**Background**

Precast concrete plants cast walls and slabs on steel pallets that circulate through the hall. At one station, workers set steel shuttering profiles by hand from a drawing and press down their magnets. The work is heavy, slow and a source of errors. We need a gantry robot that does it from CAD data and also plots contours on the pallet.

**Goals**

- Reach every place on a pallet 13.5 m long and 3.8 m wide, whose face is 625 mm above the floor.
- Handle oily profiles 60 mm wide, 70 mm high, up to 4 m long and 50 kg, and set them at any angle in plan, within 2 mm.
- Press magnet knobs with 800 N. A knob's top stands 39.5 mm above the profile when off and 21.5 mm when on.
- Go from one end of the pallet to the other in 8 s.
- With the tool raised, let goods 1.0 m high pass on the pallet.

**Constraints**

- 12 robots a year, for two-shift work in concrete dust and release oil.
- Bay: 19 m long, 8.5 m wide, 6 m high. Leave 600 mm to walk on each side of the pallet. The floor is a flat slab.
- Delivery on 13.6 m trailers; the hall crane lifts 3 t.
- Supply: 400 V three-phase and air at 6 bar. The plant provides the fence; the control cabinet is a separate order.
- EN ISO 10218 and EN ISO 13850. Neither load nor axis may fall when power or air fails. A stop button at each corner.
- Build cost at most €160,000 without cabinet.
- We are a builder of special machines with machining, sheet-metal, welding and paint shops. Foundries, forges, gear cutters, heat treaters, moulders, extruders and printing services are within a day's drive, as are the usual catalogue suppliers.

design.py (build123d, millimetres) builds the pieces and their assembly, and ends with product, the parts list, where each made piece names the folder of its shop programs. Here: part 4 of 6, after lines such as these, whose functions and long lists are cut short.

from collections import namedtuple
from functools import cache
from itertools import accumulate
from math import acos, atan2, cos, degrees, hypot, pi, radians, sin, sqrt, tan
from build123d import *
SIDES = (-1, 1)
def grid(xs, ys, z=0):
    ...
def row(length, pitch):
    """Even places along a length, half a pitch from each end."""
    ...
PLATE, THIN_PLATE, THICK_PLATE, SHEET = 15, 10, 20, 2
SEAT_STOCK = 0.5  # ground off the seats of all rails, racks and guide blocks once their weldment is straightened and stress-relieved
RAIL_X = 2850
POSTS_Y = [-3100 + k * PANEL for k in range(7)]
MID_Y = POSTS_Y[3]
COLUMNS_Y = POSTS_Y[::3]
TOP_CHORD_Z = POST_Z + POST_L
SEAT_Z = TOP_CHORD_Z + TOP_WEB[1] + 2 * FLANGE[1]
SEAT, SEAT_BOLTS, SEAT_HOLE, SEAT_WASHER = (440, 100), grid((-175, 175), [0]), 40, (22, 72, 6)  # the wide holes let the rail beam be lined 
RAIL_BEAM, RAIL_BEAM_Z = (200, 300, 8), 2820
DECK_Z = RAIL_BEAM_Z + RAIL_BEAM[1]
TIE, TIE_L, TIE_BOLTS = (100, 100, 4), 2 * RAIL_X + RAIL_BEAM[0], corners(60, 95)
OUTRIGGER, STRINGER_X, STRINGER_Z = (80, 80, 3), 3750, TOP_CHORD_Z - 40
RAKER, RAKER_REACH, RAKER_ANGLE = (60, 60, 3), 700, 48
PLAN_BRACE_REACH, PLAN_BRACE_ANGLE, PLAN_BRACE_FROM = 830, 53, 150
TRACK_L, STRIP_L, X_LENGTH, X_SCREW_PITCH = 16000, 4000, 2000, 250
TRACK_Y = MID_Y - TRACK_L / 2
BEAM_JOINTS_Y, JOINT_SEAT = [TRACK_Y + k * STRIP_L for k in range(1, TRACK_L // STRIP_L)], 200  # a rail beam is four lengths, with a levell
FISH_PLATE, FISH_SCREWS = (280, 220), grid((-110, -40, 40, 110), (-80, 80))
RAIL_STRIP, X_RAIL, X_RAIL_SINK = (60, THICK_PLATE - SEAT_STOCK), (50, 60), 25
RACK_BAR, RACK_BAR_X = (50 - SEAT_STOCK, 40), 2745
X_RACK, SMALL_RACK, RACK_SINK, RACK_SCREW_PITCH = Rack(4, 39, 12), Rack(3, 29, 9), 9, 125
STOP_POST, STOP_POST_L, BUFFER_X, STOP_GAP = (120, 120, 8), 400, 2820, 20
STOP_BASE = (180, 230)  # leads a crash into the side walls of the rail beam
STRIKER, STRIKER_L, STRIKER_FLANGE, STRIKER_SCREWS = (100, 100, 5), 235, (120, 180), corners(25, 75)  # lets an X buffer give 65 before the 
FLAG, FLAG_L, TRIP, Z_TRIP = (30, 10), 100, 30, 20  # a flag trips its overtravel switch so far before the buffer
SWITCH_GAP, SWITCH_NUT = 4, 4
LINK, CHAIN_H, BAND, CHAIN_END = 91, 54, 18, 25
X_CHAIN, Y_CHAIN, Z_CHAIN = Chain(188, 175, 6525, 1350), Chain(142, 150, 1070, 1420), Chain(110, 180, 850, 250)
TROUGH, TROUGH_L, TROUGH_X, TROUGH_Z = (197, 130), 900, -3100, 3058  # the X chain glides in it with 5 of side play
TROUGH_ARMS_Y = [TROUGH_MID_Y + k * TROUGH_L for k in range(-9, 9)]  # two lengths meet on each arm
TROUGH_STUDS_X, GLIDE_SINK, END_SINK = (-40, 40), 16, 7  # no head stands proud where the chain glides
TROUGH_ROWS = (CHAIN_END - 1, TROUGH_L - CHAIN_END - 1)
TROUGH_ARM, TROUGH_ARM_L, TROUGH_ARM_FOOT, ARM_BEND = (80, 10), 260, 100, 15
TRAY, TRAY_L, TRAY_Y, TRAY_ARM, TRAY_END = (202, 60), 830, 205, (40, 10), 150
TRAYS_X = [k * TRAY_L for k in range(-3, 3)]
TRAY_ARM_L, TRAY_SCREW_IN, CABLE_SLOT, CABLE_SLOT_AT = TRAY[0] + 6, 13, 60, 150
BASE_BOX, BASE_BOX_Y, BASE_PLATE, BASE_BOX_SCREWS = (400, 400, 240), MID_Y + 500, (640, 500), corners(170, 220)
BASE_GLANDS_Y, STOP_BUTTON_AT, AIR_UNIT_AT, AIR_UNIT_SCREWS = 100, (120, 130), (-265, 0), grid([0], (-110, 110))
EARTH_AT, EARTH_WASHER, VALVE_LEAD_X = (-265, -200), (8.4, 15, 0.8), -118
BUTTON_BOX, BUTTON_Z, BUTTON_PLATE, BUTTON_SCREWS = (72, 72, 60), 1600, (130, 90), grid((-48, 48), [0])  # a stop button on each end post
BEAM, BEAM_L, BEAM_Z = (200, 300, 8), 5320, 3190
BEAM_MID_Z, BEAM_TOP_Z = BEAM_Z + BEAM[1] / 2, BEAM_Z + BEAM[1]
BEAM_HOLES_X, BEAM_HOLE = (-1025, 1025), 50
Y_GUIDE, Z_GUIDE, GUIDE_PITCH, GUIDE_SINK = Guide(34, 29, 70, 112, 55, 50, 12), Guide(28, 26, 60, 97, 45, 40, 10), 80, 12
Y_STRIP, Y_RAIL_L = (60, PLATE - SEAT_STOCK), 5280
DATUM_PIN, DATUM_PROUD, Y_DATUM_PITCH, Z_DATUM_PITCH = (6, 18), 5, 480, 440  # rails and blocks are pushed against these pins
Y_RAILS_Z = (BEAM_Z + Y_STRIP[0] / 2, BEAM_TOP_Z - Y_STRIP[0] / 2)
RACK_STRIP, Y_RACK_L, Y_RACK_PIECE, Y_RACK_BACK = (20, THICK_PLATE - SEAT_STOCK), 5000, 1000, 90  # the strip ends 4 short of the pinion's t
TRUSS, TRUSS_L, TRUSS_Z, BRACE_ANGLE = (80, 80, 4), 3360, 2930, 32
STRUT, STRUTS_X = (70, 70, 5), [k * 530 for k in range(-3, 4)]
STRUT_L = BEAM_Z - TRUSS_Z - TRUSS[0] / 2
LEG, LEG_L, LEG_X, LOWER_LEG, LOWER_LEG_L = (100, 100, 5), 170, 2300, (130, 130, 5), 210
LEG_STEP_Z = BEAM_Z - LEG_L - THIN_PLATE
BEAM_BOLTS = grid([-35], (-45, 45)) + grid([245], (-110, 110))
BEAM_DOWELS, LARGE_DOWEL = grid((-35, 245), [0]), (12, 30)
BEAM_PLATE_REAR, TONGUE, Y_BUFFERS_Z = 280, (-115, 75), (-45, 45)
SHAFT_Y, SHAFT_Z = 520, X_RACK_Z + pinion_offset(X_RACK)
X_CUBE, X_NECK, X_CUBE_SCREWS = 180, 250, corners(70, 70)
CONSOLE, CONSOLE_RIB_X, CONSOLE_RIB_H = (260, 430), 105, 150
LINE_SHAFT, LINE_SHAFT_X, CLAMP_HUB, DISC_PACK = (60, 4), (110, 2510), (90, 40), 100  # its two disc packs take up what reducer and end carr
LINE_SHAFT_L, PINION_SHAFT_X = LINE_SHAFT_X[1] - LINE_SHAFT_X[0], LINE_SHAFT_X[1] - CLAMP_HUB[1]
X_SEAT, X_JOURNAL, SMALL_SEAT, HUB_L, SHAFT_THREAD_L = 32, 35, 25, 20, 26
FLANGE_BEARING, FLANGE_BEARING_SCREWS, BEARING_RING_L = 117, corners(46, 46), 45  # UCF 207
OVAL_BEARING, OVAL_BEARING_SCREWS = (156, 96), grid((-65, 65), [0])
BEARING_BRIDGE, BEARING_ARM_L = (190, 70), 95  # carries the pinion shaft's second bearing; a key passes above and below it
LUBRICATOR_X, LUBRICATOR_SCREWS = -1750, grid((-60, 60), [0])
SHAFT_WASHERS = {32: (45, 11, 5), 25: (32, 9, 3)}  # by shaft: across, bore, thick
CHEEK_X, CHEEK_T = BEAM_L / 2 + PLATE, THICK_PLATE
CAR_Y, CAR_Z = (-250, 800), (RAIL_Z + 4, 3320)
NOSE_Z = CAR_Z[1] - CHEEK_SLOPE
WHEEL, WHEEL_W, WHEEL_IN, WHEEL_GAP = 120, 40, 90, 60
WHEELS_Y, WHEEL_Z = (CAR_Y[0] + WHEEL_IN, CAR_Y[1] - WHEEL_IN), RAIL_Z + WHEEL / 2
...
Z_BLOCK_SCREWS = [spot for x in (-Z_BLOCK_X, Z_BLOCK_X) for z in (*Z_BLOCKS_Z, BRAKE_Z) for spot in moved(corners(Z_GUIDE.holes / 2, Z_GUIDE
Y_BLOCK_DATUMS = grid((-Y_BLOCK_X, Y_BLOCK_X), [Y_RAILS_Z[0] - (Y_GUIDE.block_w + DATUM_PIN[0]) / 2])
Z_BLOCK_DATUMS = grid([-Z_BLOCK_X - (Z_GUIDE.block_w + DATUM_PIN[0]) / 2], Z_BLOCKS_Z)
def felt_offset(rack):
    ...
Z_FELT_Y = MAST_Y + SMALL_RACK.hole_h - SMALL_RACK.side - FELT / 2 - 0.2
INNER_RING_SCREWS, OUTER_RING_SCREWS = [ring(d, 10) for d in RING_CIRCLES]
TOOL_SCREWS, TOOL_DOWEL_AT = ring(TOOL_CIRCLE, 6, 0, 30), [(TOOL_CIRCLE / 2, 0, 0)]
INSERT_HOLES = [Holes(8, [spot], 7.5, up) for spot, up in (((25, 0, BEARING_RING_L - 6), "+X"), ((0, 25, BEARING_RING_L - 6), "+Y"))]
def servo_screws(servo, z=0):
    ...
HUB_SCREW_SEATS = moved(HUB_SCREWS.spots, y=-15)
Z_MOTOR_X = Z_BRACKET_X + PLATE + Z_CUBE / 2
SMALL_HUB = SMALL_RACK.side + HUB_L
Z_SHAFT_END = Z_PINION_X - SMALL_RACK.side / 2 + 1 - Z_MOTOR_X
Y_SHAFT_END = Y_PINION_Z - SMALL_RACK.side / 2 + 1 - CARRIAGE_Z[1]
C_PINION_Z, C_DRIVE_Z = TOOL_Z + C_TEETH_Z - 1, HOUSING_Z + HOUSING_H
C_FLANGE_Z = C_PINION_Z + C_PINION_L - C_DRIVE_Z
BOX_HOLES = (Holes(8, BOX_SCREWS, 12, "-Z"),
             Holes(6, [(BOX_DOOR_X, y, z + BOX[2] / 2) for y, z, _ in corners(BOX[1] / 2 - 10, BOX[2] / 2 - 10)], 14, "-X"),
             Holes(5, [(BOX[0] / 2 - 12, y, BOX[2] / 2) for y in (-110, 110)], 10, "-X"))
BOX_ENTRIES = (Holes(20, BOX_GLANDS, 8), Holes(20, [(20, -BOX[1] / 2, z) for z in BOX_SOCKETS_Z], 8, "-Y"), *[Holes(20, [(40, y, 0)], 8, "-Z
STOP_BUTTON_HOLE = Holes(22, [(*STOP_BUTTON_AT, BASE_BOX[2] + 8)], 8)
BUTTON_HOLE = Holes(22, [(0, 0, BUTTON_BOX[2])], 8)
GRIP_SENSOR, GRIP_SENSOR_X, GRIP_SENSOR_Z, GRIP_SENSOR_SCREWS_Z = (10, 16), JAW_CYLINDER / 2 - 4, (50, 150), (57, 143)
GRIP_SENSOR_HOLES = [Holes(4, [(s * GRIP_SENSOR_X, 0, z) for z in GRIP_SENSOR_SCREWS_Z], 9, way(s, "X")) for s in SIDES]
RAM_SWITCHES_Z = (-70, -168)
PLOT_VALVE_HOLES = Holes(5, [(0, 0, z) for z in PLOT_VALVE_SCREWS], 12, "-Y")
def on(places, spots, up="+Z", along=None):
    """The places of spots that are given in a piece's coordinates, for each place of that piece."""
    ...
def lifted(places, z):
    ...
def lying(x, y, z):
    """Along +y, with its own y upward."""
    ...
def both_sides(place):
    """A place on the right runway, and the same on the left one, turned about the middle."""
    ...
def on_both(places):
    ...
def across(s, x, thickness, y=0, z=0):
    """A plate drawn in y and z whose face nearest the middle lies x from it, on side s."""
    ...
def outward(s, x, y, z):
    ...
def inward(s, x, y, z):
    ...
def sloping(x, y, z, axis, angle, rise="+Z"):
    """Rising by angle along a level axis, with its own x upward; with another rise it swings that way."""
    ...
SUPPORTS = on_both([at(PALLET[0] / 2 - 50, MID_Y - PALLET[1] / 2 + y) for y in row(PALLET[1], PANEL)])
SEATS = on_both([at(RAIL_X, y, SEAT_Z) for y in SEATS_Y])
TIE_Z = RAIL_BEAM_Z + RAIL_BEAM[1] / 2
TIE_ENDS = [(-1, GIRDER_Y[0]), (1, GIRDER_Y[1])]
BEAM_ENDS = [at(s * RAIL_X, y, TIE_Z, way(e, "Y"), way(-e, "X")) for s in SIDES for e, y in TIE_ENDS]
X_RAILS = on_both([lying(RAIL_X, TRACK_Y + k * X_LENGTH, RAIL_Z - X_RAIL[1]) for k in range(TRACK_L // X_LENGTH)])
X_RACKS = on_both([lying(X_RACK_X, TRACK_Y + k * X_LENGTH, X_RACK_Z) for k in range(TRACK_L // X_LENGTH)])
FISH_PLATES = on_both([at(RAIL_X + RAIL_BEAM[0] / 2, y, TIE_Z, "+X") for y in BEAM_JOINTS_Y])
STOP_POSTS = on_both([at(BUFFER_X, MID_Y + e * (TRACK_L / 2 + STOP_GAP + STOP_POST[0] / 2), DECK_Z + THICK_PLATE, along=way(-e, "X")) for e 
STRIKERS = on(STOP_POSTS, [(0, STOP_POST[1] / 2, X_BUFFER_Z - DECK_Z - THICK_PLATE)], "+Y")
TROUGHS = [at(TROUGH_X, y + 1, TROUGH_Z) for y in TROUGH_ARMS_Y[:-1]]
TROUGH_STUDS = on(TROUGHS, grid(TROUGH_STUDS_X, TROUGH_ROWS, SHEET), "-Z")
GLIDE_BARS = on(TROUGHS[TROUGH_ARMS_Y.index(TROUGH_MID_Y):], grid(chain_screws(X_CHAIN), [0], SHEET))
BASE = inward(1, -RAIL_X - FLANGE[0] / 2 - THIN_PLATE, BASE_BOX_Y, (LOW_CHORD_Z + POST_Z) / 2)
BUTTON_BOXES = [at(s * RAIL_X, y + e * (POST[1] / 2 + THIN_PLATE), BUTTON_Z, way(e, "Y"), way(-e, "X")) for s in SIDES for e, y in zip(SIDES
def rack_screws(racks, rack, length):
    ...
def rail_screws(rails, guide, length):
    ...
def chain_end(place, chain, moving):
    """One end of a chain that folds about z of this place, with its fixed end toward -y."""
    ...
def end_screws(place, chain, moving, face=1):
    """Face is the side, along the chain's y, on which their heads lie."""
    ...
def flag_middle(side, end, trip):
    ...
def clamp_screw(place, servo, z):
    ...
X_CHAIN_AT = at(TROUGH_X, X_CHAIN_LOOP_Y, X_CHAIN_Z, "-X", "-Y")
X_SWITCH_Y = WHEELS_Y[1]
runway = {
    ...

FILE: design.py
    "Plan brace": on_both([sloping(STRINGER_X - OUTRIGGER[0] / 2, y + e * PLAN_BRACE_FROM, TOP_CHORD_Z - RAKER[1] / 2, "-X", PLAN_BRACE_ANGLE, way(e, "Y"))
                           for e, ys in zip(SIDES, (POSTS_Y[1:], POSTS_Y[:-1])) for y in ys]),
    "Girder seat": SEATS,
    "Beam seat": lifted(SEATS, RAIL_BEAM_Z - THICK_PLATE - SEAT_Z),
    "Levelling bolt": on(SEATS, moved(SEAT_BOLTS, z=RAIL_BEAM_Z - SEAT_Z)),
    "Levelling washer": on(SEATS, moved(SEAT_BOLTS, z=PLATE)),
    "Levelling nut": on(SEATS, moved(SEAT_BOLTS, z=PLATE + SEAT_WASHER[2])),
    "Levelling lock washer": on(SEATS, SEAT_BOLTS, "-Z"),
    "Levelling lock nut": on(SEATS, moved(SEAT_BOLTS, z=-SEAT_WASHER[2]), "-Z"),
    "Rail beam": on_both([lying(RAIL_X, y, TIE_Z) for y in BEAM_JOINTS_Y[:-1]]),
    "End rail beam": on_both([at(RAIL_X, y, TIE_Z, way(e, "Y")) for e, y in zip(SIDES, BEAM_JOINTS_Y[::2])]),
    "Fish plate": FISH_PLATES,
    "Fish plate screw": on(FISH_PLATES, moved(FISH_SCREWS, z=THIN_PLATE)),
    "Rail beam end": BEAM_ENDS,
    "Tie plate": lifted(BEAM_ENDS, THICK_PLATE),
    "Tie": [at(-TIE_L / 2, y + e * (THICK_PLATE + THIN_PLATE + TIE[0] / 2), TIE_Z, "+X") for e, y in TIE_ENDS],
    "Tie bolt": on(BEAM_ENDS, moved(TIE_BOLTS, z=THICK_PLATE + THIN_PLATE)),
    "Rail strip": on_both([lying(RAIL_X, TRACK_Y + k * STRIP_L, DECK_Z + RAIL_STRIP[1] / 2) for k in range(TRACK_L // STRIP_L)]),
    "Rack bar": on_both([lying(RACK_BAR_X + RACK_BAR[0] / 2, TRACK_Y + k * STRIP_L, DECK_Z + RACK_BAR[1] / 2) for k in range(TRACK_L // STRIP_L)]),
    "X rail": X_RAILS,
    "X rail screw": on(X_RAILS, [(0, X_RAIL[1] - X_RAIL_SINK, z) for z in row(X_LENGTH, X_SCREW_PITCH)], "+Y"),
    "X rack": X_RACKS,
    "X rack screw": rack_screws(X_RACKS, X_RACK, X_LENGTH),
    "Stop base": on_both([at(RAIL_X, MID_Y + e * (TRACK_L + STOP_BASE[1] + STOP_GAP / 2) / 2, DECK_Z) for e in SIDES]),
    "Stop post": STOP_POSTS,
    "Stop post cap": lifted(STOP_POSTS, STOP_POST_L),
    "Striker flange": STRIKERS,
    "Striker": lifted(STRIKERS, THIN_PLATE),
    "Striker cap": lifted(STRIKERS, THIN_PLATE + STRIKER_L),
    "Striker screw": on(STRIKERS, moved(STRIKER_SCREWS, z=THIN_PLATE)),
    "X flag": [at(RAIL_BEAM[0] / 2 + FLAG[1] / 2 - RAIL_X, X_SWITCH_Y + flag_middle(e, end, TRIP) - FLAG_L / 2, X_SWITCH_Z, "+Y", "+Z") for e, end in zip(SIDES, X_RANGE)],
    "Trough arm": [at(-RAIL_X - RAIL_BEAM[0] / 2, y, TROUGH_Z, "-Z", "-X") for y in TROUGH_ARMS_Y],
    "Trough": TROUGHS,
    "Trough stud": TROUGH_STUDS,
    "Trough nut": lifted(TROUGH_STUDS, SHEET + TROUGH_ARM[1]),
    "Glide bar": GLIDE_BARS,
    "Glide bar screw": on(GLIDE_BARS, grid([0], TROUGH_ROWS, CHAIN_H - GLIDE_SINK)),
    "X chain end": chain_end(X_CHAIN_AT, X_CHAIN, False),
    "X chain screw": lifted(end_screws(X_CHAIN_AT, X_CHAIN, False), -END_SINK),
    "Box plate": lifted([BASE], -THIN_PLATE),
    "Terminal box": [BASE],
    "Terminal strip": [BASE],
    "Terminal door": [BASE],
    "Terminal box screw": on(BASE, moved(BASE_BOX_SCREWS, z=3)),
    "Button plate": lifted(BUTTON_BOXES, -THIN_PLATE),
    "Button box": BUTTON_BOXES,
    "Button box screw": on(BUTTON_BOXES, moved(BUTTON_SCREWS, z=4)),
    "Stop button": on(BASE, STOP_BUTTON_HOLE.spots) + on(BUTTON_BOXES, BUTTON_HOLE.spots),
    "Air unit": on(BASE, [(*AIR_UNIT_AT, 0)]),
    "Air unit screw": on(BASE, moved(AIR_UNIT_SCREWS, *AIR_UNIT_AT, 4)),
    "Earth washer": on(BASE, [(*EARTH_AT, 0)]),
    "Earth screw": on(BASE, [(*EARTH_AT, EARTH_WASHER[2])]),
    "Support plate": SUPPORTS,
    "Pallet support": SUPPORTS,
    "Pallet beam": both_sides(at(PALLET[0] / 2, MID_Y, PALLET_Z)),
    "Pallet": [at(0, MID_Y, PALLET_Z)],
    "Shuttering profile": [Pos(x, y, PALLET_Z) * Rot(0, 0, angle) for x, y, angle in PROFILES],
    "Laid profile": [Pos(x, y, PALLET_Z) * Rot(0, 0, angle) for x, y, angle in LAID_PROFILES],
}

BEAM_MID_Y = BEAM[0] / 2
Y_RAILS = [at(-Y_RAIL_L / 2, -Y_STRIP[1], z, "+X", "+Z") for z in Y_RAILS_Z]
Y_RACKS = [at(k * Y_RACK_PIECE - Y_RACK_L / 2, Y_RACK_BACK, Y_PINION_Z, "+X", "+Z") for k in range(Y_RACK_L // Y_RACK_PIECE)]
TRAY_ARMS_X = [x + u for x in TRAYS_X for u in (TRAY_END, TRAY_L - TRAY_END)]
X_REDUCER_AT = at(0, SHAFT_Y, SHAFT_Z, "-Z")
X_SERVO_AT = X_REDUCER_AT * Pos(0, 0, X_NECK)
LUBRICATOR_AT = lying(LUBRICATOR_X, BEAM[0], BEAM_MID_Z)
CAR_ENDS = [(-1, CAR_Y[0]), (1, CAR_Y[1])]
ROLLER_SHELVES = [at(s * RAIL_X, y + e * (PLATE + SHELF[1] / 2), CAR_Z[0], "+Z", way(e, "X")) for s in SIDES for e, y in CAR_ENDS]
FOLLOWERS = on(ROLLER_SHELVES[:2], grid((-FOLLOWER_X, FOLLOWER_X), [-FOLLOWER_THROW]))
X_BUFFERS = [at(s * BUFFER_X, y, X_BUFFER_Z, way(e, "Y")) for s in SIDES for e, y in zip(SIDES, BULKHEADS_Y)]
SCRAPERS = on(ROLLER_SHELVES, [(0, SHELF[1] / 2, PLATE / 2)], "+Y", "-X")
WHEELS = [outward(s, RAIL_X - WHEEL_W / 2, y, WHEEL_Z) for s in SIDES for y in WHEELS_Y]
WHEEL_BEARINGS = on(WHEELS, [(0, 0, 0), (0, 0, WHEEL_W - BEARING[2])])
AXLES = [inward(s, OUTER_CHEEK_X + PLATE + AXLE_HEAD[1], y, WHEEL_Z) for s in SIDES for y in WHEELS_Y]
FLANGE_BEARINGS = [inward(s, CHEEK_X, SHAFT_Y, SHAFT_Z) for s in SIDES]
OVAL_BEARINGS = lifted(FLANGE_BEARINGS, BEARING_ARM_L + PLATE)
Y_STRIPS = [at(s * Y_RAIL_L / 2, -Y_STRIP[1] / 2, z, way(-s, "X"), way(-s, "Z")) for s, z in zip(SIDES, Y_RAILS_Z)]
Y_CHAIN_AT = at(Y_CHAIN_LOOP_X, TRAY_Y, TRAY_Z + SHEET + CHAIN_H / 2 + Y_CHAIN.radius, "-Y")
bridge = {
    "Bridge beam": [at(-BEAM_L / 2, BEAM_MID_Y, BEAM_MID_Z, "+X")],
    "Beam plate": [across(s, BEAM_L / 2, PLATE, z=BEAM_MID_Z) for s in SIDES],
    "Beam bolt": [inward(s, BEAM_L / 2, y, BEAM_MID_Z + z) for s in SIDES for y, z, _ in BEAM_BOLTS],
    "Beam dowel": [outward(s, BEAM_L / 2, y, BEAM_MID_Z) for s in SIDES for y, _, _ in BEAM_DOWELS],
    "Beam plug": [at(x, 0, BEAM_MID_Z, "-Y") for x in BEAM_HOLES_X],
    "Y strip": Y_STRIPS,
    "Y datum pin": on(Y_STRIPS, moved(Y_DATUMS, y=DATUM_PROUD), "-Y"),
    "Y rack strip": [at(-Y_RACK_L / 2, Y_RACK_BACK - SMALL_RACK.hole_h, BEAM_TOP_Z + RACK_STRIP[1] / 2, "+X")],
    "Truss chord": [sloping(-TRUSS_L / 2, BEAM_MID_Y, TRUSS_Z, "+X", 0)],
    "Truss brace": [sloping(s * TRUSS_L / 2, BEAM_MID_Y, TRUSS_Z, way(s, "X"), BRACE_ANGLE) for s in SIDES],
    "Truss strut": [at(x, BEAM_MID_Y, BEAM_Z - STRUT_L) for x in STRUTS_X],
    "Bridge leg": [at(s * LEG_X, BEAM_MID_Y, BEAM_Z - LEG_L) for s in SIDES],
    "Leg step": [at(s * LEG_X, BEAM_MID_Y, LEG_STEP_Z) for s in SIDES],
    "Lower leg": [at(s * LEG_X, BEAM_MID_Y, LEG_STEP_Z - LOWER_LEG_L) for s in SIDES],
    "Leg foot": [at(s * LEG_X, BEAM_MID_Y, LEG_STEP_Z - LOWER_LEG_L - THIN_PLATE) for s in SIDES],
    "Console": [at(0, SHAFT_Y, SHAFT_Z + X_CUBE / 2)],
    "Console rib": [across(s, CONSOLE_RIB_X, THIN_PLATE, BEAM[0], SHAFT_Z + X_CUBE / 2 + PLATE) for s in SIDES],
    "Tray arm": [lying(x, TRAY_Y - TRAY_ARM_L / 2, BEAM_TOP_Z + TRAY_ARM[1] / 2) for x in TRAY_ARMS_X],
    "Y flag": [at(CARRIAGE_X + Y_SWITCH_X + flag_middle(e, end, TRIP) - FLAG_L / 2, -FLAG[1] / 2, BEAM_MID_Z, "+X", "+Z") for e, end in zip(SIDES, Y_RANGE)],
    "Y rail": Y_RAILS,
    "Y rail screw": rail_screws(Y_RAILS, Y_GUIDE, Y_RAIL_L),
    "Y rack": Y_RACKS,
    "Y rack screw": rack_screws(Y_RACKS, SMALL_RACK, Y_RACK_PIECE),
    "Y buffer": [inward(s, BEAM_L / 2, CARRIAGE_BACK - THICK_PLATE / 2, BEAM_MID_Z + z) for s in SIDES for z in Y_BUFFERS_Z],
    "Tray": [at(x + 1, TRAY_Y, TRAY_Z, "+Z", "-Y") for x in TRAYS_X],
    "Tray screw": [at(x, TRAY_Y + u, TRAY_Z + SHEET) for x in TRAY_ARMS_X for u in tray_screws(TRAY)],
    "Y chain end": chain_end(Y_CHAIN_AT, Y_CHAIN, False),
    "Y chain screw": end_screws(Y_CHAIN_AT, Y_CHAIN, False),
    "Lubricator": [LUBRICATOR_AT],
    "Lubricator screw": on(LUBRICATOR_AT, moved(LUBRICATOR_SCREWS, z=6)),
    "X reducer": [X_REDUCER_AT],
    "X reducer screw": on(at(0, SHAFT_Y, SHAFT_Z + X_CUBE / 2 + PLATE), X_CUBE_SCREWS),
    "X servo": [X_SERVO_AT],
    "X servo screw": on(X_SERVO_AT, servo_screws(X_SERVO, SERVO_FLANGE_T)),
    "Inner cheek": [across(s, CHEEK_X, CHEEK_T) for s in SIDES],
    "Outer cheek": [across(s, OUTER_CHEEK_X, PLATE) for s in SIDES],
    "Wheel cheek": [across(s, OUTER_CHEEK_X - WHEEL_GAP - PLATE, PLATE, y) for s in SIDES for y in WHEELS_Y],
    "Carriage roof": [at(s * sum(CAR_X) / 2, 0, CAR_Z[1] - THIN_PLATE) for s in SIDES],
    "Carriage nose": [at(s * RAIL_X, y + (e + s) * PLATE / 2, (CAR_Z[0] + NOSE_Z) / 2, way(-s, "Y"), way(s, "X")) for s in SIDES for e, y in CAR_ENDS],
    "Roller shelf": ROLLER_SHELVES,
    "Buffer bracket": [at(s * BUFFER_X, y + (s - e) * PLATE / 2, X_BUFFER_Z, way(-s, "Y"), way(s, "X")) for s in SIDES for e, y in zip(SIDES, BULKHEADS_Y)],
    "Buffer rib": [at(s * BUFFER_X + u * HORN_RIB_X + e * THIN_PLATE / 2, y - e * PLATE, CAR_Z[1], way(-e, "X"), way(-e, "Y")) for s in SIDES for e, y in zip(SIDES, BULKHEADS_Y) for u in SIDES],
    "X buffer": X_BUFFERS,
    "Follower stud": FOLLOWERS,
    "Follower washer": lifted(FOLLOWERS, PLATE),
    "Follower nut": lifted(FOLLOWERS, PLATE + 3),
    "Left scraper": SCRAPERS[:2],
    "Right scraper": SCRAPERS[2:],
    "Scraper screw": on(SCRAPERS, grid((-SCRAPER_SCREW_X, SCRAPER_SCREW_X), [0], SCRAPER[2])),
    "Axle": AXLES,
    "Axle screw": on(AXLES, AXLE_SCREWS, "-Z"),
    "Wheel bearing inner": WHEEL_BEARINGS,
    "Inner spacer": lifted(WHEELS, BEARING[2]),
    "Outer spacer": on(WHEELS, [(0, 0, -OUTER_SPACER_L), (0, 0, WHEEL_W)]),
    "Flange bearing": FLANGE_BEARINGS,
    "Flange bearing screw": on(FLANGE_BEARINGS, moved(FLANGE_BEARING_SCREWS, z=PLATE)),
    "Bearing arm": on(FLANGE_BEARINGS, grid([s * (BEARING_BRIDGE[0] - PLATE) / 2 for s in SIDES], [0])),
    "Bearing bridge": lifted(FLANGE_BEARINGS, BEARING_ARM_L),
    "Oval bearing": OVAL_BEARINGS,
    "Oval bearing screw": on(OVAL_BEARINGS, moved(OVAL_BEARING_SCREWS, z=PLATE)),
    "X felt wheel": [outward(s, CHEEK_X + CHEEK_T, SHAFT_Y, SHAFT_Z + felt_offset(X_RACK)) for s in SIDES],
    "Hook": [at(s * (CHEEK_X + CHEEK_T + HOOK[0] / 2), y - s * HOOK_L / 2, HOOK_Z, way(s, "Y"), way(-s, "X")) for s in SIDES for y in WHEELS_Y],
    "Hook screw": [inward(s, CHEEK_X, y + u, HOOK_Z) for s in SIDES for y in WHEELS_Y for u in HOOK_SCREWS],
    "X switch": [outward(-1, RAIL_X - RAIL_BEAM[0] / 2 - FLAG[1] - SWITCH_GAP, X_SWITCH_Y, X_SWITCH_Z)],
    "X switch nut": [inward(-1, CHEEK_X, X_SWITCH_Y, X_SWITCH_Z)],
    "Chain arm": [at(-OUTER_CHEEK_X - PLATE, X_CHAIN_MOVING_Y, CHAIN_ARM_Z, "-Z", "-X")],
    "Chain arm screw": [outward(-1, OUTER_CHEEK_X + PLATE + CHAIN_ARM[1], X_CHAIN_MOVING_Y + y, z) for y, z, _ in CHAIN_ARM_SCREWS],
    "X chain": [X_CHAIN_AT * Rot(180, 0, 0)],
    "X tow screw": end_screws(X_CHAIN_AT, X_CHAIN, True),
}

PINION_SHAFTS = [outward(s, PINION_SHAFT_X, SHAFT_Y, SHAFT_Z) for s in SIDES]
LINE_SHAFTS = [outward(s, LINE_SHAFT_X[0], SHAFT_Y, SHAFT_Z) for s in SIDES]
INSERTS, OVAL_INSERTS = [[place * Rot(0, 0, 45) for place in housings] for housings in (FLANGE_BEARINGS, OVAL_BEARINGS)]
cross_shaft = {
    "X reducer output": [outward(1, 0, SHAFT_Y, SHAFT_Z)],
    "Line shaft": LINE_SHAFTS,
    "Coupling screw": on(LINE_SHAFTS, HUB_SCREW_SEATS, "-Y"),
    "Pinion shaft": PINION_SHAFTS,
    "Bearing insert": INSERTS,
    "Oval bearing insert": OVAL_INSERTS,
    "Insert screw": [place * at(*holes.spots[0], holes.up) * Pos(0, 0, 0.5) for place in INSERTS + OVAL_INSERTS for holes in INSERT_HOLES],
    "X key": lifted(PINION_SHAFTS, X_KEY_Z),
    "X pinion": lifted(PINION_SHAFTS, X_SEAT_Z + X_RACK.side / 2),
    "X pinion washer": lifted(PINION_SHAFTS, PINION_SHAFT_L + 1),
    "X pinion screw": lifted(PINION_SHAFTS, PINION_SHAFT_L + 1 + SHAFT_WASHERS[X_SEAT][2]),
}
x_rotor = {"X rotor": [X_SERVO_AT], "X reducer input": [X_REDUCER_AT], "X clamp screw": clamp_screw(X_REDUCER_AT, X_SERVO, X_NECK)}
rollers = {"Wheel": WHEELS, "Wheel bearing outer": WHEEL_BEARINGS, "Follower ring": FOLLOWERS}

CARRIAGE = Pos(CARRIAGE_X, 0, 0)
CARRIAGE_FACE = CARRIAGE * at(0, CARRIAGE_BACK, 0, "-Y")
Y_REDUCER_AT = CARRIAGE * at(Y_DRIVE_X, Y_DRIVE_Y, CARRIAGE_Z[1], "+Z", "-X")
Y_SERVO_AT = Y_REDUCER_AT * at(z=Y_REDUCER_L, along="-X")
Z_REDUCER_AT = CARRIAGE * at(Z_MOTOR_X, Z_DRIVE_Y, Z_DRIVE_Z)
Z_SERVO_AT = Z_REDUCER_AT * Pos(0, 0, Z_NECK)
Z_BRACKET_AT = CARRIAGE * at(Z_BRACKET_X, Z_DRIVE_Y, Z_DRIVE_Z, "+X")
EQUIPMENT_BOX = CARRIAGE * at(*BOX_AT)
Z_CHAIN_AT = CARRIAGE * at(Z_CHAIN_X + Z_CHAIN.radius, Z_CHAIN_Y, Z_CHAIN_LOOP_Z, "+Y", "+Z")
RAIL_BRAKES = [CARRIAGE * at(s * Z_BLOCK_X, Z_FACE_Y - Z_GUIDE.height, BRAKE_Z, way(s, "Z"), way(s, "X")) for s in SIDES]
BRAKE_VALVE = CARRIAGE * at(*BRAKE_VALVE_AT)
carriage = {
    "Carriage plate": [CARRIAGE_FACE],
    "Deck": [CARRIAGE * at(z=CARRIAGE_Z[1] - PLATE)],
    "Chain post": [CARRIAGE * at(Y_CHAIN_MOVING_X, TRAY_Y, CARRIAGE_Z[1])],
    "Chain seat": [CARRIAGE * at(Y_CHAIN_MOVING_X, TRAY_Y, CARRIAGE_Z[1] + CHAIN_POST_L)],
    "Z bracket": [Z_BRACKET_AT],
    "Z rib": [CARRIAGE * at(Z_BRACKET_X + PLATE, CARRIAGE_FRONT, Z_RIB_Z, "+Z", "-Y")],
    "Box shelf": lifted([EQUIPMENT_BOX], -THIN_PLATE),
    "Box rib": [CARRIAGE * at(x, CARRIAGE_FRONT, BOX_AT[2] - THIN_PLATE, "+X", "-Y") for x in BOX_RIBS_X],
    "Scanner duct": [CARRIAGE * at(DUCT_AT[0], CARRIAGE_FRONT - DUCT[1], DUCT_AT[1])],
    "Arch arm": [CARRIAGE * at(ARCH_X + 15, ARCH_POST_Y + ARCH_ARM_L, CARRIAGE_Z[1] + ARCH_ARM[1] / 2, "-Y")],
    "Arch post": [CARRIAGE * at(ARCH_X, ARCH_POST_Y, ARCH_SEAT_Z - ARCH_POST_L, "+Z", "-X")],
    "Arch grommet": on(CARRIAGE, [(ARCH_X + x, ARCH_POST_Y, ARCH_HOLE_Z) for x in ARCH_HOLES_X], "-Y"),
    "Arch seat": [CARRIAGE * at(Z_CHAIN_X, Z_CHAIN_Y, ARCH_SEAT_Z)],
    "Arch plate": [CARRIAGE * at(Z_CHAIN_X - CHAIN_H / 2 - THIN_PLATE, Z_CHAIN_Y, Z_CHAIN_FIXED_Z, "+X")],
    "Block datum pin": on(CARRIAGE_FACE, moved(Y_BLOCK_DATUMS, z=SEAT_STOCK - DATUM_PROUD)) + on(CARRIAGE_FACE, moved(Z_BLOCK_DATUMS, z=THICK_PLATE - SEAT_STOCK + DATUM_PROUD), "-Z"),
    "Y block": [CARRIAGE * at(s * Y_BLOCK_X, -Y_STRIP[1], z, way(s, "X"), way(s, "Z")) for s in SIDES for z in Y_RAILS_Z],
    "Y block screw": on(CARRIAGE_FACE, moved(Y_BLOCK_SCREWS, z=THICK_PLATE)),
    "Z block": [CARRIAGE * at(s * Z_BLOCK_X, Z_FACE_Y - Z_GUIDE.height, z) for s in SIDES for z in Z_BLOCKS_Z],
    "Rail brake": RAIL_BRAKES,
    "Brake valve": [BRAKE_VALVE],
    "Brake valve screw": on(BRAKE_VALVE, moved(BRAKE_VALVE_SCREWS, z=6)),
    "Z block washer": on(CARRIAGE_FACE, Z_BLOCK_SCREWS, "-Z"),
    "Z block screw": on(CARRIAGE_FACE, moved(Z_BLOCK_SCREWS, z=-1.6), "-Z"),
    "Y reducer": [Y_REDUCER_AT],
    "Y reducer screw": on(Y_REDUCER_AT, moved(Y_REDUCER_SCREWS, z=PLATE)),
    "Y servo": [Y_SERVO_AT],
    "Y servo screw": on(Y_SERVO_AT, servo_screws(Y_SERVO, SERVO_FLANGE_T)),
    "Y felt wheel": [CARRIAGE * at(Y_DRIVE_X + felt_offset(SMALL_RACK), Y_DRIVE_Y, CARRIAGE_Z[1] - PLATE, "-Z")],
    "Z reducer": [Z_REDUCER_AT],
    "Z reducer adapter": [Z_REDUCER_AT],
    "Z reducer screw": on(Z_BRACKET_AT, moved(Z_REDUCER_SCREWS, z=2 * PLATE)),
    "Z servo": [Z_SERVO_AT],
    "Z servo screw": on(Z_SERVO_AT, servo_screws(Z_SERVO, SERVO_FLANGE_T)),
    "Z felt wheel": [CARRIAGE * at(Z_BRACKET_X, Z_FELT_Y, Z_DRIVE_Z + Z_FELT_RISE, "-X")],
    "Y switch": [CARRIAGE * at(Y_SWITCH_X, -FLAG[1] - SWITCH_GAP, BEAM_MID_Z, "+Y")],
    "Z switch": [CARRIAGE * at(0, MAST_Y + MAST[1] / 2 + FLAG[1] + SWITCH_GAP, BEAM_MID_Z, "-Y")],
    "Carriage switch nut": on(CARRIAGE_FACE, grid((0, Y_SWITCH_X), [BEAM_MID_Z]), "-Z"),
    "Equipment box": [EQUIPMENT_BOX],
    "Box screw": on(EQUIPMENT_BOX, moved(BOX_SCREWS, z=-THIN_PLATE), "-Z"),
    "Bus station": on(EQUIPMENT_BOX, [(BOX[0] / 2 - 12, 0, BOX[2] / 2)], "-X"),
    "Bus station screw": on(EQUIPMENT_BOX, moved(BOX_HOLES[2].spots, x=-6), "-X"),
    "Box door": [EQUIPMENT_BOX],
    "Door screw": on(EQUIPMENT_BOX, moved(BOX_HOLES[1].spots, x=-DOOR_T), "-X"),
    "Gland": [place for entry in BOX_ENTRIES[::2] for place in on(EQUIPMENT_BOX, entry.spots, entry.up)],
    "Service socket": on(EQUIPMENT_BOX, BOX_ENTRIES[1].spots, "-Y"),
    "Box vent": on(EQUIPMENT_BOX, BOX_ENTRIES[3].spots, "-Z"),
    "Scanner": [CARRIAGE * at(SCANNER_AT[0], CARRIAGE_BACK, SCANNER_AT[1])],
    "Scanner grommet": on(CARRIAGE_FACE, [(DUCT_AT[0], DUCT_HOLE_Z, 0)]),
    "Scanner screw": on(CARRIAGE_FACE, moved(SCANNER_SCREWS, *SCANNER_AT, THICK_PLATE)),
    "Y chain": [Y_CHAIN_AT * Rot(180, 0, 0)],
    "Y tow screw": end_screws(Y_CHAIN_AT, Y_CHAIN, True),
    "Z chain": [Z_CHAIN_AT],
    "Z chain screw": end_screws(Z_CHAIN_AT, Z_CHAIN, False),
}


def pinion_set(axis, place, seat, end):
    """A reducer's output with its key and pinion, and the washer and screw that hold them."""
    washer = place * at(0, 0, end - 1, "-Z")
    return {f"{axis} reducer output": [place], f"{axis} key": lifted([place], end + (SMALL_HUB - 1) / 2), f"{axis} pinion": lifted([place], end - 1 + SMALL_RACK.side / 2),
            f"{axis} pinion washer": [washer], f"{axis} pinion screw": lifted([washer], SHAFT_WASHERS[seat][2])}


y_pinion = pinion_set("Y", Y_REDUCER_AT, SMALL_SEAT, Y_SHAFT_END)
z_pinion = pinion_set("Z", Z_REDUCER_AT * at(up="+X", along="+Z"), X_SEAT, Z_SHAFT_END)
y_rotor = {"Y rotor": [Y_SERVO_AT], "Y reducer input": [Y_REDUCER_AT], "Y clamp screw": clamp_screw(Y_REDUCER_AT, Y_SERVO, Y_REDUCER_L)}
z_rotor = {"Z rotor": [Z_SERVO_AT], "Z reducer input": [Z_REDUCER_AT], "Z clamp screw": clamp_screw(Z_REDUCER_AT, Z_SERVO, Z_NECK)}

AXIS = Pos(CARRIAGE_X, MAST_Y, 0)
Z_STRIPS = [AXIS * at(s * Z_BLOCK_X, (MAST[1] + Z_STRIP[1]) / 2, z, way(-s, "Z"), way(-s, "X")) for s, z in zip(SIDES, (Z_RAIL_Z, MAST_Z[1]))]
Z_RAILS = [AXIS * at(s * Z_BLOCK_X, MAST[1] / 2 + Z_STRIP[1], Z_RAIL_Z) for s in SIDES]
Z_RACK_AT = AXIS * at(Z_PINION_X, SMALL_RACK.hole_h, Z_RACK_Z + Z_RACK_L, "-Z")
HOUSING_AT = AXIS * at(z=HOUSING_Z)

C_REDUCER_AT = AXIS * at(0, -C_OFFSET, C_DRIVE_Z)
C_SERVO_AT = C_REDUCER_AT * Pos(0, 0, C_REDUCER_L)
ROLLER_RING_AT = HOUSING_AT * Pos(0, 0, GEAR_ROOM_H)
SENSOR_X = (HOUSING_NOSE[0] + SENSOR_TAB[0]) / 2 + SENSOR_ARM[1]
mast = {
    "Mast": [AXIS * at(z=MAST_Z[0])],
    "Z strip": Z_STRIPS,
    "Z datum pin": on(Z_STRIPS, moved(Z_DATUMS, y=DATUM_PROUD), "-Y"),
    "Z rack strip": [AXIS * at((MAST[0] + RACK_STRIP[1]) / 2, 0, Z_RACK_Z, "+Z", "-Y")],
    "Mast top": [AXIS * at(z=MAST_Z[1])],
    "Mast foot": [AXIS * at(z=C_DRIVE_Z)],
    "Mast lug": [AXIS * at(z=LUG_TOP_Z - PLATE)],
    "Lug rib": [AXIS * at(s * (LUG_RIB_X + THIN_PLATE / 2) + THIN_PLATE / 2, MAST[1] / 2, LUG_TOP_Z - PLATE, "-X", "+Y") for s in SIDES],
    "Hood": [AXIS * sloping(0, -MAST[1] / 2, HOOD_Z, "-Y", 90 - HOOD_ANGLE) * Rot(0, 0, 180)],
    "Chain plate": [CARRIAGE * at(Z_CHAIN_X + 2 * Z_CHAIN.radius + CHAIN_H / 2, Z_CHAIN_Y, Z_CHAIN_MOVING_Z, "+X")],
    "Z flag": [AXIS * at(0, (MAST[1] + FLAG[1]) / 2, BEAM_MID_Z - flag_middle(e, end, Z_TRIP) - FLAG_L / 2) for e, end in zip(SIDES, Z_RANGE)],
    "Z rail": Z_RAILS,
    "Z rail screw": rail_screws(Z_RAILS, Z_GUIDE, Z_RAIL_L),
    "Z rack": [Z_RACK_AT],
    "Z rack screw": rack_screws(Z_RACK_AT, SMALL_RACK, Z_RACK_L),
    "Mast cap": [AXIS * at(z=MAST_Z[1] + PLATE)],
    "Mast cap screw": on(AXIS, moved(MAST_CAP_SCREWS, z=MAST_Z[1] + PLATE + THICK_PLATE)),
    "Fall buffer": on(AXIS, moved(FALL_BUFFERS, z=MAST_Z[1] + PLATE), "-Z"),
    "Z buffer": [AXIS * at(0, Z_BUFFER_Y, LUG_TOP_Z)],
    "Z chain end": chain_end(Z_CHAIN_AT, Z_CHAIN, True),
    "Z tow screw": end_screws(Z_CHAIN_AT, Z_CHAIN, True, -1),
    "Mast grommet": [AXIS * at(0, MAST[2] - MAST[1] / 2, MOTOR_HOLE_Z, "-Y"), AXIS * at(MAST[0] / 2 - MAST[2], 0, TANK_HOLE_Z, "+X")],
    "Paint tank": [AXIS],
    "Tank screw": on(AXIS, [(MAST[0] / 2 + 4, TANK_AT[1], z) for z in TANK_SCREWS_Z], "+X"),
    "Gear housing": [HOUSING_AT],
    "Housing screw": on(AXIS, moved(HOUSING_SCREWS, z=MAST_Z[0])),
    "Housing dowel": on(AXIS, moved(HOUSING_DOWELS, z=C_DRIVE_Z - LARGE_DOWEL[1] / 2)),
    "Grease nipple": [HOUSING_AT * at(*spot, up) for spot, up in NIPPLES],
    "Roller ring outer": [ROLLER_RING_AT],
    "Outer ring screw": on(ROLLER_RING_AT, moved(OUTER_RING_SCREWS, z=RING_SINK), "-Z"),
    "Gear lid": lifted([HOUSING_AT], -LID_T),
    "Lip seal": lifted([HOUSING_AT], -SEAL[2]),
    "Lid screw": on(HOUSING_AT, moved(LID_SCREWS, z=LID_SINK - LID_T), "-Z"),
    "C reducer": [C_REDUCER_AT],
    "C reducer screw": on(C_REDUCER_AT, moved(C_REDUCER_SCREWS, z=THIN_PLATE)),
    "Mesh screw": on(C_REDUCER_AT, [(0, -C_PILOT / 2 - 12, -C_PILOT_L / 2)], "-Y"),
    "C servo": [C_SERVO_AT],
    "C servo screw": on(C_SERVO_AT, servo_screws(C_SERVO, SERVO_FLANGE_T)),
    "Sensor arm": [AXIS * across(s, HOUSING_NOSE[0] / 2, SENSOR_ARM[1]) for s in SIDES],
    "Sensor arm screw": [AXIS * outward(s, HOUSING_NOSE[0] / 2 + SENSOR_ARM[1], ARM_SCREWS_Y, z) for s in SIDES for z in SENSOR_SCREWS_Z],
    "Laser sensor": [AXIS * at(SENSOR_X, SENSOR_Y, SENSOR_Z)],
    "Laser hood": [AXIS * at(SENSOR_X, SENSOR_Y, SENSOR_Z + LASER_H)],
    "Camera": [AXIS * at(-SENSOR_X, SENSOR_Y, SENSOR_Z)],
    "Sensor screw": [AXIS * outward(s, SENSOR_X + SENSOR_TAB[0] / 2, SENSOR_Y + SENSOR_SCREW_Y, z) for s in SIDES for z in SENSOR_SCREWS_Z],
}
C_OUTPUT_AT = C_REDUCER_AT * Rot(0, 0, 90)
C_PINION_AT = C_OUTPUT_AT * Pos(0, 0, C_FLANGE_Z - C_PINION_L)
c_pinion = {
    "C reducer output": [C_OUTPUT_AT],
    "C pinion dowel": on(C_OUTPUT_AT, moved([C_PINION_DOWEL_AT], z=C_FLANGE_Z + C_PINION_DOWEL[1] / 2), "-Z"),
    "C pinion": [C_PINION_AT],
    "C pinion screw": on(C_PINION_AT, C_PINION_SCREWS, "-Z"),
}
c_rotor = {"C rotor": [C_SERVO_AT], "C reducer input": [C_REDUCER_AT], "C clamp screw": clamp_screw(C_REDUCER_AT, C_SERVO, C_REDUCER_L)}

TOOL = AXIS * at(z=TOOL_Z)
FLOOR = AXIS * at(z=FLOOR_Z)
BALL_BUSHES = on(FLOOR, FLOAT_SHAFTS)
head = {
    "C wheel": [TOOL],
    "Roller ring inner": [ROLLER_RING_AT],
    "Inner ring screw": on(TOOL, moved(INNER_RING_SCREWS, z=C_WHEEL_SINK), "-Z"),
    "Tool dowel": on(TOOL, moved(TOOL_DOWEL_AT, z=-DOWEL_L / 2)),
    "Head top": lifted([TOOL], TOOL_RECESS - FRAME_T),
    "Tool screw": on(TOOL, moved(TOOL_SCREWS, z=TOOL_RECESS - FRAME_T), "-Z"),
    "Head side": on(FLOOR, grid(SIDES_X, [0], FRAME_T)),
    "Frame dowel": on(FLOOR, moved(FRAME_DOWELS, z=FRAME_T + FRAME_DOWEL[1] / 2), "-Z") + on(FLOOR, moved(FRAME_DOWELS, z=FRAME_T + FRAME_H - FRAME_DOWEL[1] / 2)),
    "Top screw": on(TOOL, moved(FRAME_SCREWS, z=TOOL_RECESS)),
    "Head floor": [FLOOR],
    "Floor screw": on(FLOOR, FRAME_SCREWS, "-Z"),
    "Ball bushing": BALL_BUSHES,
    "Ball bushing screw": on(BALL_BUSHES, moved(BALL_BUSH_SCREWS, z=6 - BALL_BUSH_FLANGE[1]), "-Z"),
    "Float buffer": on(FLOOR, FLOAT_BUFFERS, "-Z"),
    "Contact switch": on(FLOOR, [(*CONTACT_AT, FRAME_T)]),
    "Contact switch screw": on(FLOOR, moved(CONTACT_SCREWS, *CONTACT_AT, FRAME_T + CONTACT[2])),
    "Hose grommet": on(FLOOR, HOSE_HOLES[:2]),
    "Plot grommet": on(FLOOR, HOSE_HOLES[2:]),
    "Valve terminal": on(FLOOR, [(0, VALVES_Y, FRAME_T)]),
    "Valve screw": on(FLOOR, moved(VALVE_SCREWS, 0, VALVES_Y, FRAME_T + 10)),
    "Profile sensor": [FLOOR],
    "Profile sensor screw": on(FLOOR, moved(EYE_SCREWS, z=FRAME_T)),
    "Front cover": [AXIS * at(0, -HEAD[1] / 2, HEAD_TOP_Z, "+Y")],
    "Rear cover": [AXIS * at(0, HEAD[1] / 2, HEAD_TOP_Z, "-Y", "-X")],
    "Pane": [AXIS * at(0, COVER_T - HEAD[1] / 2, WINDOW_Z, "+Y")],
    "Cover screw": [AXIS * outward(s, HEAD[0] / 2, e * COVER_SCREWS_Y, z) for s in SIDES for e in SIDES for z in COVER_SCREWS_Z]
                   + on(FLOOR, grid(FRONT_SCREWS_X, [-HEAD[1] / 2], FRAME_T / 2), "-Y"),
    "Float spring": on(FLOOR, moved(FLOAT_PINS, z=-FLOAT_GAP)),
}

GRIPPER = AXIS * at(z=GRIP_BEAM_Z)
JAW_UNITS = [AXIS * at(s * JAW_X) for s in SIDES]
JAW_CYLINDERS = lifted(JAW_UNITS, YOKE_Z + YOKE[2])
GIBS = on(JAW_UNITS, moved(CAM_GUIDES, z=YOKE_Z - CAM_GUIDE[2]))
GRIP_SENSORS = [cylinder * at(along=way(-s, "X")) for s, cylinder in zip(SIDES, JAW_CYLINDERS)]
PLOT_VALVE_AT = AXIS * at(0, GRIP_BEAM[1] / 2 + PLOT_ARM[1], PLOT_ARM_Z)
gripper = {
    "Gripper beam": [GRIPPER],
    "Float shaft": on(GRIPPER, FLOAT_SHAFTS),
    "Float pin": on(GRIPPER, moved(FLOAT_PINS, z=GRIP_BEAM[2])),
    "Jaw cylinder": JAW_CYLINDERS,
    "Grip sensor": GRIP_SENSORS,
    "Grip sensor screw": on(GRIP_SENSORS, moved(GRIP_SENSOR_HOLES[1].spots, GRIP_SENSOR[0]), "+X"),
    "Beam sleeve": on(JAW_CYLINDERS, moved(SLEEVES, z=JAW_CYLINDER_L - SLEEVE[2] / 2)),
    "Yoke sleeve": on(JAW_CYLINDERS, moved(SLEEVES, z=SLEEVE[2] / 2), "-Z"),
    "Jaw cylinder screw": on(JAW_UNITS, moved(JAW_CYLINDER_SCREWS, z=GRIP_BEAM_Z + GRIP_BEAM[2])),
    "Yoke": lifted(JAW_UNITS, YOKE_Z),
    "Yoke screw": on(JAW_UNITS, moved(JAW_CYLINDER_SCREWS, z=YOKE_Z), "-Z"),
    "Cam guide": GIBS,
    "Cam guide screw": on(GIBS, moved(CAM_GUIDE_SCREWS, z=CAM_GUIDE_SINK[1]), "-Z"),
    "Jaw plate": [unit * at(0, s * YOKE[1] / 2, JAW_ROD_Z, way(-s, "Y"), way(s, "X")) for unit in JAW_UNITS for s in SIDES],
    "Jaw plate dowel": on(JAW_UNITS, moved(YOKE_DOWELS, z=YOKE_Z - YOKE_DOWEL[1] / 2)),
    "Jaw plate screw": on(JAW_UNITS, moved(YOKE_SCREWS, z=YOKE_Z + YOKE[2])),
    "Guide rod": on(JAW_UNITS, grid(JAW_RODS_X, [JAW_ROD_L / 2], JAW_ROD_Z), "-Y"),
    "Jaw switch": on(JAW_UNITS, [(0, -SLIDE_Y - SLIDE[1] - 2, JAW_SWITCH_Z)], "+Y"),
    "Jaw switch nut": on(JAW_UNITS, [(0, JAW_PLATE_STEP - YOKE[1] / 2, JAW_SWITCH_Z)], "-Y"),
    "Ram cylinder": [GRIPPER],
    "Ram switch": on(GRIPPER, [(0, 0, z) for z in RAM_SWITCHES_Z]),
    "Ram screw": on(GRIPPER, moved(RAM_SCREWS, z=GRIP_BEAM[2])),
    "Plot arm": [AXIS * at(0, (GRIP_BEAM[1] + PLOT_ARM[1]) / 2, PLOT_ARM_Z)],
    "Plot arm screw": on(GRIPPER, grid(PLOT_SCREWS_X, [GRIP_BEAM[1] / 2 + PLOT_ARM[1]], GRIP_BEAM[2] / 2), "+Y"),
    "Plot valve": [PLOT_VALVE_AT],
    "Plot valve screw": on(PLOT_VALVE_AT, moved(PLOT_VALVE_HOLES.spots, y=-PLOT_ARM[1]), "-Y"),
}
ram = {"Ram piston": lifted([GRIPPER], -RAM_RANGE[0]), "Ram pad": [AXIS * at(z=JAW_TIP_Z)]}
pistons = {
    "Jaw piston": JAW_CYLINDERS,
    "Cam stud": lifted(JAW_UNITS, CAM_Z + CAM[1] + 18),
    "Cam plate": on(JAW_UNITS, [(-CAM[2] / 2, 0, CAM_Z)], "+X"),
}
SLIDES = [unit * at(0, e * SLIDE_Y, SLIDE_Z, "+Z", way(e, "X")) for unit in JAW_UNITS for e in SIDES]
jaws = {
    "Jaw slide": SLIDES,
    "Slide bush": [bush for place in SLIDES for y, up in ((JAW_BUSH_L, "-Y"), (SLIDE[1] - JAW_BUSH_L, "+Y")) for bush in on(place, grid(JAW_RODS_X, [y], JAW_ROD_Z - SLIDE_Z), up)],
    "Cam pin": on(SLIDES, [(-CAM_PIN_L / 2, SLIDE_PIN_Y, CAM_PIN_Z - SLIDE_Z)], "+X"),
    "Cam pin screw": on(SLIDES, [(*CAM_SCREW_AT, CAM_PIN_Z - SLIDE_Z - CAM_PIN / 2 - 16)], "-Z"),
    "Jaw": on(SLIDES, [(-JAW[0] / 2, 0, 0)], "+X"),
    "Jaw insert": on(SLIDES, grid(INSERTS_X, [JAW_Y[0] - INSERT_PROUD + INSERT[1]], -INSERT_DROP), "-Y"),
    "Jaw insert screw": on(SLIDES, grid(INSERTS_X, [JAW_Y[1] - INSERT_SINK], -INSERT_DROP), "+Y"),
    "Jaw screw": on(SLIDES, moved(JAW_SCREWS, z=SLIDE[2])),
}

where = (runway | bridge | cross_shaft | x_rotor | rollers | carriage | y_pinion | y_rotor | z_pinion | z_rotor
         | mast | c_pinion | c_rotor | head | gripper | ram | pistons | jaws)


# ---------------------------------------------------------------- helpers for the product's lists

STEEL, ALUMINIUM = "mild steel S235", "aluminium 6061-T6"
BLUE, YELLOW, BLACK, LIGHT_GREY, GREY, MID_GREY, SILVER = [f"{colour} paint" for colour in ("#1b2b96", "#ecd23c", "#17181a", "#d3d4d6", "#a4a5a8", "#6c6e73", "#c3c5d2")]
BRIGHT, DARK_ANODISED, CHAIN_GREY = "steel", "#3f4246 aluminium", "#3b3d48 plastic"
shapes = {}


def copies(name, piece):
    shapes[name] = piece
    return [place * piece for place in where[name]]


def made(names, material, finish, folder=None, **more):
    return {name: {"folder": folder or name.lower().replace(" ", "_"), "material": material, "finish": finish, **more} for name in names}


def bought(what, finish=None, material=None, grams=None, tapped=None):
    return {key: value for key, value in (("bought", what), ("finish", finish), ("material", material), ("grams", grams), ("threads", tapped)) if value}


def every(*names, x=0, y=None):
    """The copies of these pieces; x keeps those on one side of the runways, y those near that place along them."""
    return [f"{name}-{k + 1}" for name in names for k, place in enumerate(where[name]) if place.position.X * x >= 0 and (y is None or abs(place.position.Y - y) < 300)]


def share(names, k, of):
    """The k-th of several equal sets of these pieces."""
    return [copy for name in names for n in [len(where[name]) // of] for copy in every(name)[k * n:(k + 1) * n]]


def place_of(copy):
    name, _, number = copy.rpartition("-")
    return where[name][int(number) - 1]


@cache
def extent(copy):
    box = (place_of(copy) * shapes[copy.rpartition("-")[0]]).bounding_box(optimal=False)
    return tuple(zip(box.min, box.max))


def meet(a, b):
    overlaps = sorted(min(p[1], q[1]) - max(p[0], q[0]) for p, q in zip(extent(a), extent(b)))
    return overlaps[0] > -0.1 and overlaps[1] > 1


def between(y0, y1, *names, x):
    """The copies on side x of the runways whose middle lies in that stretch."""
    return [copy for copy in every(*names, x=x) if y0 < sum(extent(copy)[1]) / 2 < y1]


def joined(how, base, *names):
    """Joins each copy of names to the copies of base that it meets."""
    return [[a, b, how] for a in every(*names) for b in every(base) if meet(a, b) and (a < b or base not in names or not a.startswith(f"{base}-"))]


def starts_on(brace, member):
    low, high = extent(member)[1]
    return low < place_of(brace).position.Y < high


def put(these, source, travel=100):
    return [{"put": these, "from": list(WAYS.get(source, source)), "travel": travel}] if these else []


def in_turn(these, source, travel=100):
    return [step for copy in these for step in put([copy], source, travel)]


def along_own(these, travel=100, sign=1):
    """Copies that come in along their own axis, as screws do: a step for each direction."""
    steps = {}
    for copy in these:
        steps.setdefault(tuple(round(sign * v, 3) + 0 for v in place_of(copy).z_axis.direction), []).append(copy)
    return [step for source, alike in steps.items() for step in put(alike, source, travel)]


def screw_in(*names, **chosen):
    return [step for name in names for step in along_own(every(name, **chosen))]


def one_by_one(these, travel=100):
    return [step for copy in these for step in along_own([copy], travel)]


def first(*these):
    return [{"put": list(these)}]


def aside(name, steps, source, travel):
    """Built on the bench or in a jig, then brought in as one."""
    return [{"group": name, "steps": steps}, *put([f"@{name}"], source, travel)]


# ---------------------------------------------------------------- order of assembly

def h_section(flanges, webs):
    return first(flanges[0]) + in_turn(flanges[1:2] + webs + flanges[2:], "+Z")


def half_girder(name, s, e):
    its = lambda *names: between(*sorted((MID_Y, MID_Y + e * TRACK_L)), *names, x=s)
    stiffen = lambda piece: [step for side in SIDES for step in put([c for c in its(piece) if (place_of(c).position.X - s * RAIL_X) * side > 0], way(side, "X"), 200)]
    flanges, out = its("Chord flange"), way(s, "X")
    top_chord = h_section(flanges[4:], its("Top web")) + stiffen("Top stiffener") + put(its("Girder seat"), "+Z")
    steps = (h_section(flanges[:4], its("Low web")) + stiffen("Low stiffener") + put(its("Bearing plate", "Splice shoe"), "-Z") + put(its("Post", "Splice post"), "+Z")
             + put(its("Diagonal"), "+X", 300) + aside(f"top chord of {name}", top_chord, "+Z", 200) + put(its("Low splice plate", "Top splice plate"), way(-e, "Y")) + along_own(its("Button plate"))
             + put(its("Box plate", "Outrigger"), out) + put(its("Raker"), "+Y") + in_turn(its("Stringer"), out) + put(its("Plan brace"), "-Z"))
    return aside(name, steps, "+Z", 2000)


def rail_beam_length(name, s, y0, y1):
    its = lambda *names: between(y0, y1, *names, x=s)
    steps = (first(*its("Rail beam", "End rail beam")) + in_turn(its("Rail strip", "Rack bar", "Stop base", "Stop post", "Stop post cap"), "+Z") + along_own(its("Rail beam end"))
             + put(its("Beam seat"), "-Z") + put(its("X flag"), "+X") + put(its("Trough arm"), "-X")
             + along_own(its("Levelling bolt")[::2], 150) + along_own(its("Levelling bolt")[1::2], 150) + put(its("Levelling nut"), "-Z"))
    return aside(name, steps, "+Z", 500)


def erect_runway(s):
    side, steps = ("left", "right")[s > 0], []
    for k, y in enumerate(COLUMNS_Y):
        foot, column, cap = every("Column foot", "Column", "Column cap", x=s, y=y)
        steps += aside(f"{side} column {k + 1}", first(foot) + in_turn([column, cap], "+Z"), "+Z", 200)
    steps += put(every("Support plate", x=s), "+Z") + screw_in("Anchor washer", "Anchor nut", x=s)
    for k, e in enumerate(SIDES):
        steps += half_girder(f"{side} girder {k + 1}", s, e)
    steps += screw_in("Splice bolt", "Splice nut", "Column bolt", "Column nut", "Levelling washer", x=s)
    limits = [MID_Y - TRACK_L, *BEAM_JOINTS_Y, MID_Y + TRACK_L]
    for k, stretch in enumerate(zip(limits, limits[1:])):
        steps += rail_beam_length(f"{side} rail beam {k + 1}", s, *stretch)
    steps += screw_in("Fish plate", "Fish plate screw", "Levelling lock washer", "Levelling lock nut", x=s)
    steps += in_turn(every("X rail", x=s), "+Z") + in_turn(every("X rack", x=s), way(-s, "X")) + screw_in("X rail screw", "X rack screw", x=s)
    for k, e in enumerate(SIDES):
        flange, *others = between(*sorted((MID_Y, MID_Y + e * TRACK_L)), "Striker flange", "Striker", "Striker cap", x=s)
        steps += aside(f"{side} striker {k + 1}", first(flange) + one_by_one(others), way(-e, "Y"), 100)
    return steps + screw_in("Striker screw", x=s)


def fit_wheel(k):
    inner, outer, spacers = [share([name], k, 4) for name in ("Wheel bearing inner", "Wheel bearing outer", "Outer spacer")]
    out = way(SIDES[k // 2], "X")
    back = way(-SIDES[k // 2], "X")
    wheel = first(f"Wheel-{k + 1}") + put([inner[0], outer[0]], back) + put([f"Inner spacer-{k + 1}"], out) + put([inner[1], outer[1]], out)
    return aside(f"wheel {k + 1}", wheel, "-Z", 300) + put(spacers, "-Z", 200) + put([f"Axle-{k + 1}"], out, 150) + along_own(share(["Axle screw"], k, 4))


def build_end_carriage(s):
    k, out, back = int(s > 0), way(s, "X"), way(-s, "X")
    one = lambda *names: every(*names, x=s)
    ends = lambda name: [step for e, copy in zip(SIDES, one(name)) for step in put([copy], way(e, "Y"))]
    steps = (first(*one("Carriage roof")) + ends("Buffer bracket") + put(one("Buffer rib"), "+Z", 200) + ends("Wheel cheek") + put(one("Outer cheek"), out) + put(one("Inner cheek"), back)
             + ends("Carriage nose") + ends("Roller shelf") + in_turn(one("Bearing arm", "Bearing bridge"), back) + put(one("X felt wheel"), out, 40) + fit_wheel(2 * k) + fit_wheel(2 * k + 1)
             + put(one("Flange bearing", "Bearing insert"), "-Z", 150) + put(one("Oval bearing", "Oval bearing insert"), back) + screw_in("Flange bearing screw", "Oval bearing screw", x=s)
             + put(one("Pinion shaft"), back, 300) + one_by_one(one("Insert screw"), 80) + put(one("X key"), "+Z", 12) + in_turn(one("X pinion", "X pinion washer", "X pinion screw"), out, 220))
    if s < 0:
        steps += [step for pair in zip(every("Follower stud"), every("Follower ring")) for step in put(list(pair), "-Z")] + put(every("Follower washer"), "+Z", 25) + put(every("Follower nut"), "+Z", 25)
        steps += put(every("Chain arm"), out) + screw_in("Chain arm screw")
    steps += screw_in("Left scraper", "Right scraper", "Scraper screw", "X buffer", x=s)
    return aside(f"{('left', 'right')[k]} end carriage", steps, out, 200) + in_turn(one("Beam dowel"), back) + one_by_one(one("Beam bolt"))


def fit_servo(axis, source):
    return put(every(f"{axis} servo", f"{axis} rotor"), source, 150) + screw_in(f"{axis} servo screw", f"{axis} clamp screw")


def reducer_with_pinion(axis, shaft_way, source, *more):
    key_way = tuple(round(v) + 0 for v in place_of(f"{axis} key-1").y_axis.direction)
    steps = (first(*every(f"{axis} reducer", f"{axis} reducer input", f"{axis} reducer output", *more)) + put(every(f"{axis} key"), key_way, 30)
             + in_turn(every(f"{axis} pinion", f"{axis} pinion washer", f"{axis} pinion screw"), shaft_way))
    return aside(f"{axis} reducer with pinion", steps, source, 250)


def build_carriage():
    weldment = (first("Carriage plate-1") + put(every("Deck"), "+Y") + in_turn(every("Chain post", "Chain seat"), "+Z") + in_turn(every("Z bracket", "Z rib", "Box shelf", "Box rib", "Scanner duct"), "-Y", 200)
                + in_turn(every("Arch arm", "Arch post", "Arch seat", "Arch plate"), "+Z"))
    steps = (weldment + along_own(every("Block datum pin"), sign=-1) + put(every("Z block", "Rail brake"), "-Y") + screw_in("Z block washer", "Z block screw") + put(every("Scanner", "Scanner grommet"), "+Y")
             + screw_in("Scanner screw", "Arch grommet") + put(every("Y switch"), "-Y") + put(every("Z switch"), "+Y") + screw_in("Carriage switch nut", "Brake valve", "Brake valve screw")
             + reducer_with_pinion("Y", "-Z", "+Z") + one_by_one(every("Y reducer screw"), 50) + screw_in("Y felt wheel", "Z felt wheel") + fit_servo("Y", "+Z"))
    return aside("carriage", steps, "-Y", 500) + screw_in("Y block screw")


def build_bridge():
    steps = (first("Bridge beam-1") + put(every("Y strip", "Y flag"), "-Y") + put(every("Y rack strip"), "+Z") + put(every("Tray arm"), "+Z") + put(every("Truss strut", "Bridge leg"), "-Z")
             + in_turn(every("Truss chord", "Leg step", "Lower leg", "Leg foot"), "-Z") + put(every("Truss brace"), "+Y", 200) + put(every("Console"), "+Y") + put(every("Console rib"), "+Z", 200))
    steps += [step for s in SIDES for step in put(every("Beam plate", x=s), way(s, "X"))]
    steps += put(every("Y datum pin", "Beam plug"), "-Y") + put(every("Y rail"), "-Y") + screw_in("Y rail screw") + in_turn(every("Y rack"), "+Z") + screw_in("Y rack screw")
    steps += put(every("Y block")[:2], "-X", 2200) + put(every("Y block")[2:], "+X", 3200) + screw_in("Y buffer") + put(every("Tray"), "+Z") + screw_in("Tray screw", "Lubricator", "Lubricator screw")
    steps += put(every("X reducer", "X reducer input", "X reducer output"), "-Z", 300) + screw_in("X reducer screw") + fit_servo("X", "-Z") + screw_in("Line shaft")
    steps += build_end_carriage(-1) + build_end_carriage(1) + screw_in("Coupling screw")
    return aside("bridge", steps + build_carriage(), "+Z", 1200) + in_turn(every("Hook"), "-Z") + screw_in("Hook screw") + put(every("X switch"), "+X") + screw_in("X switch nut")
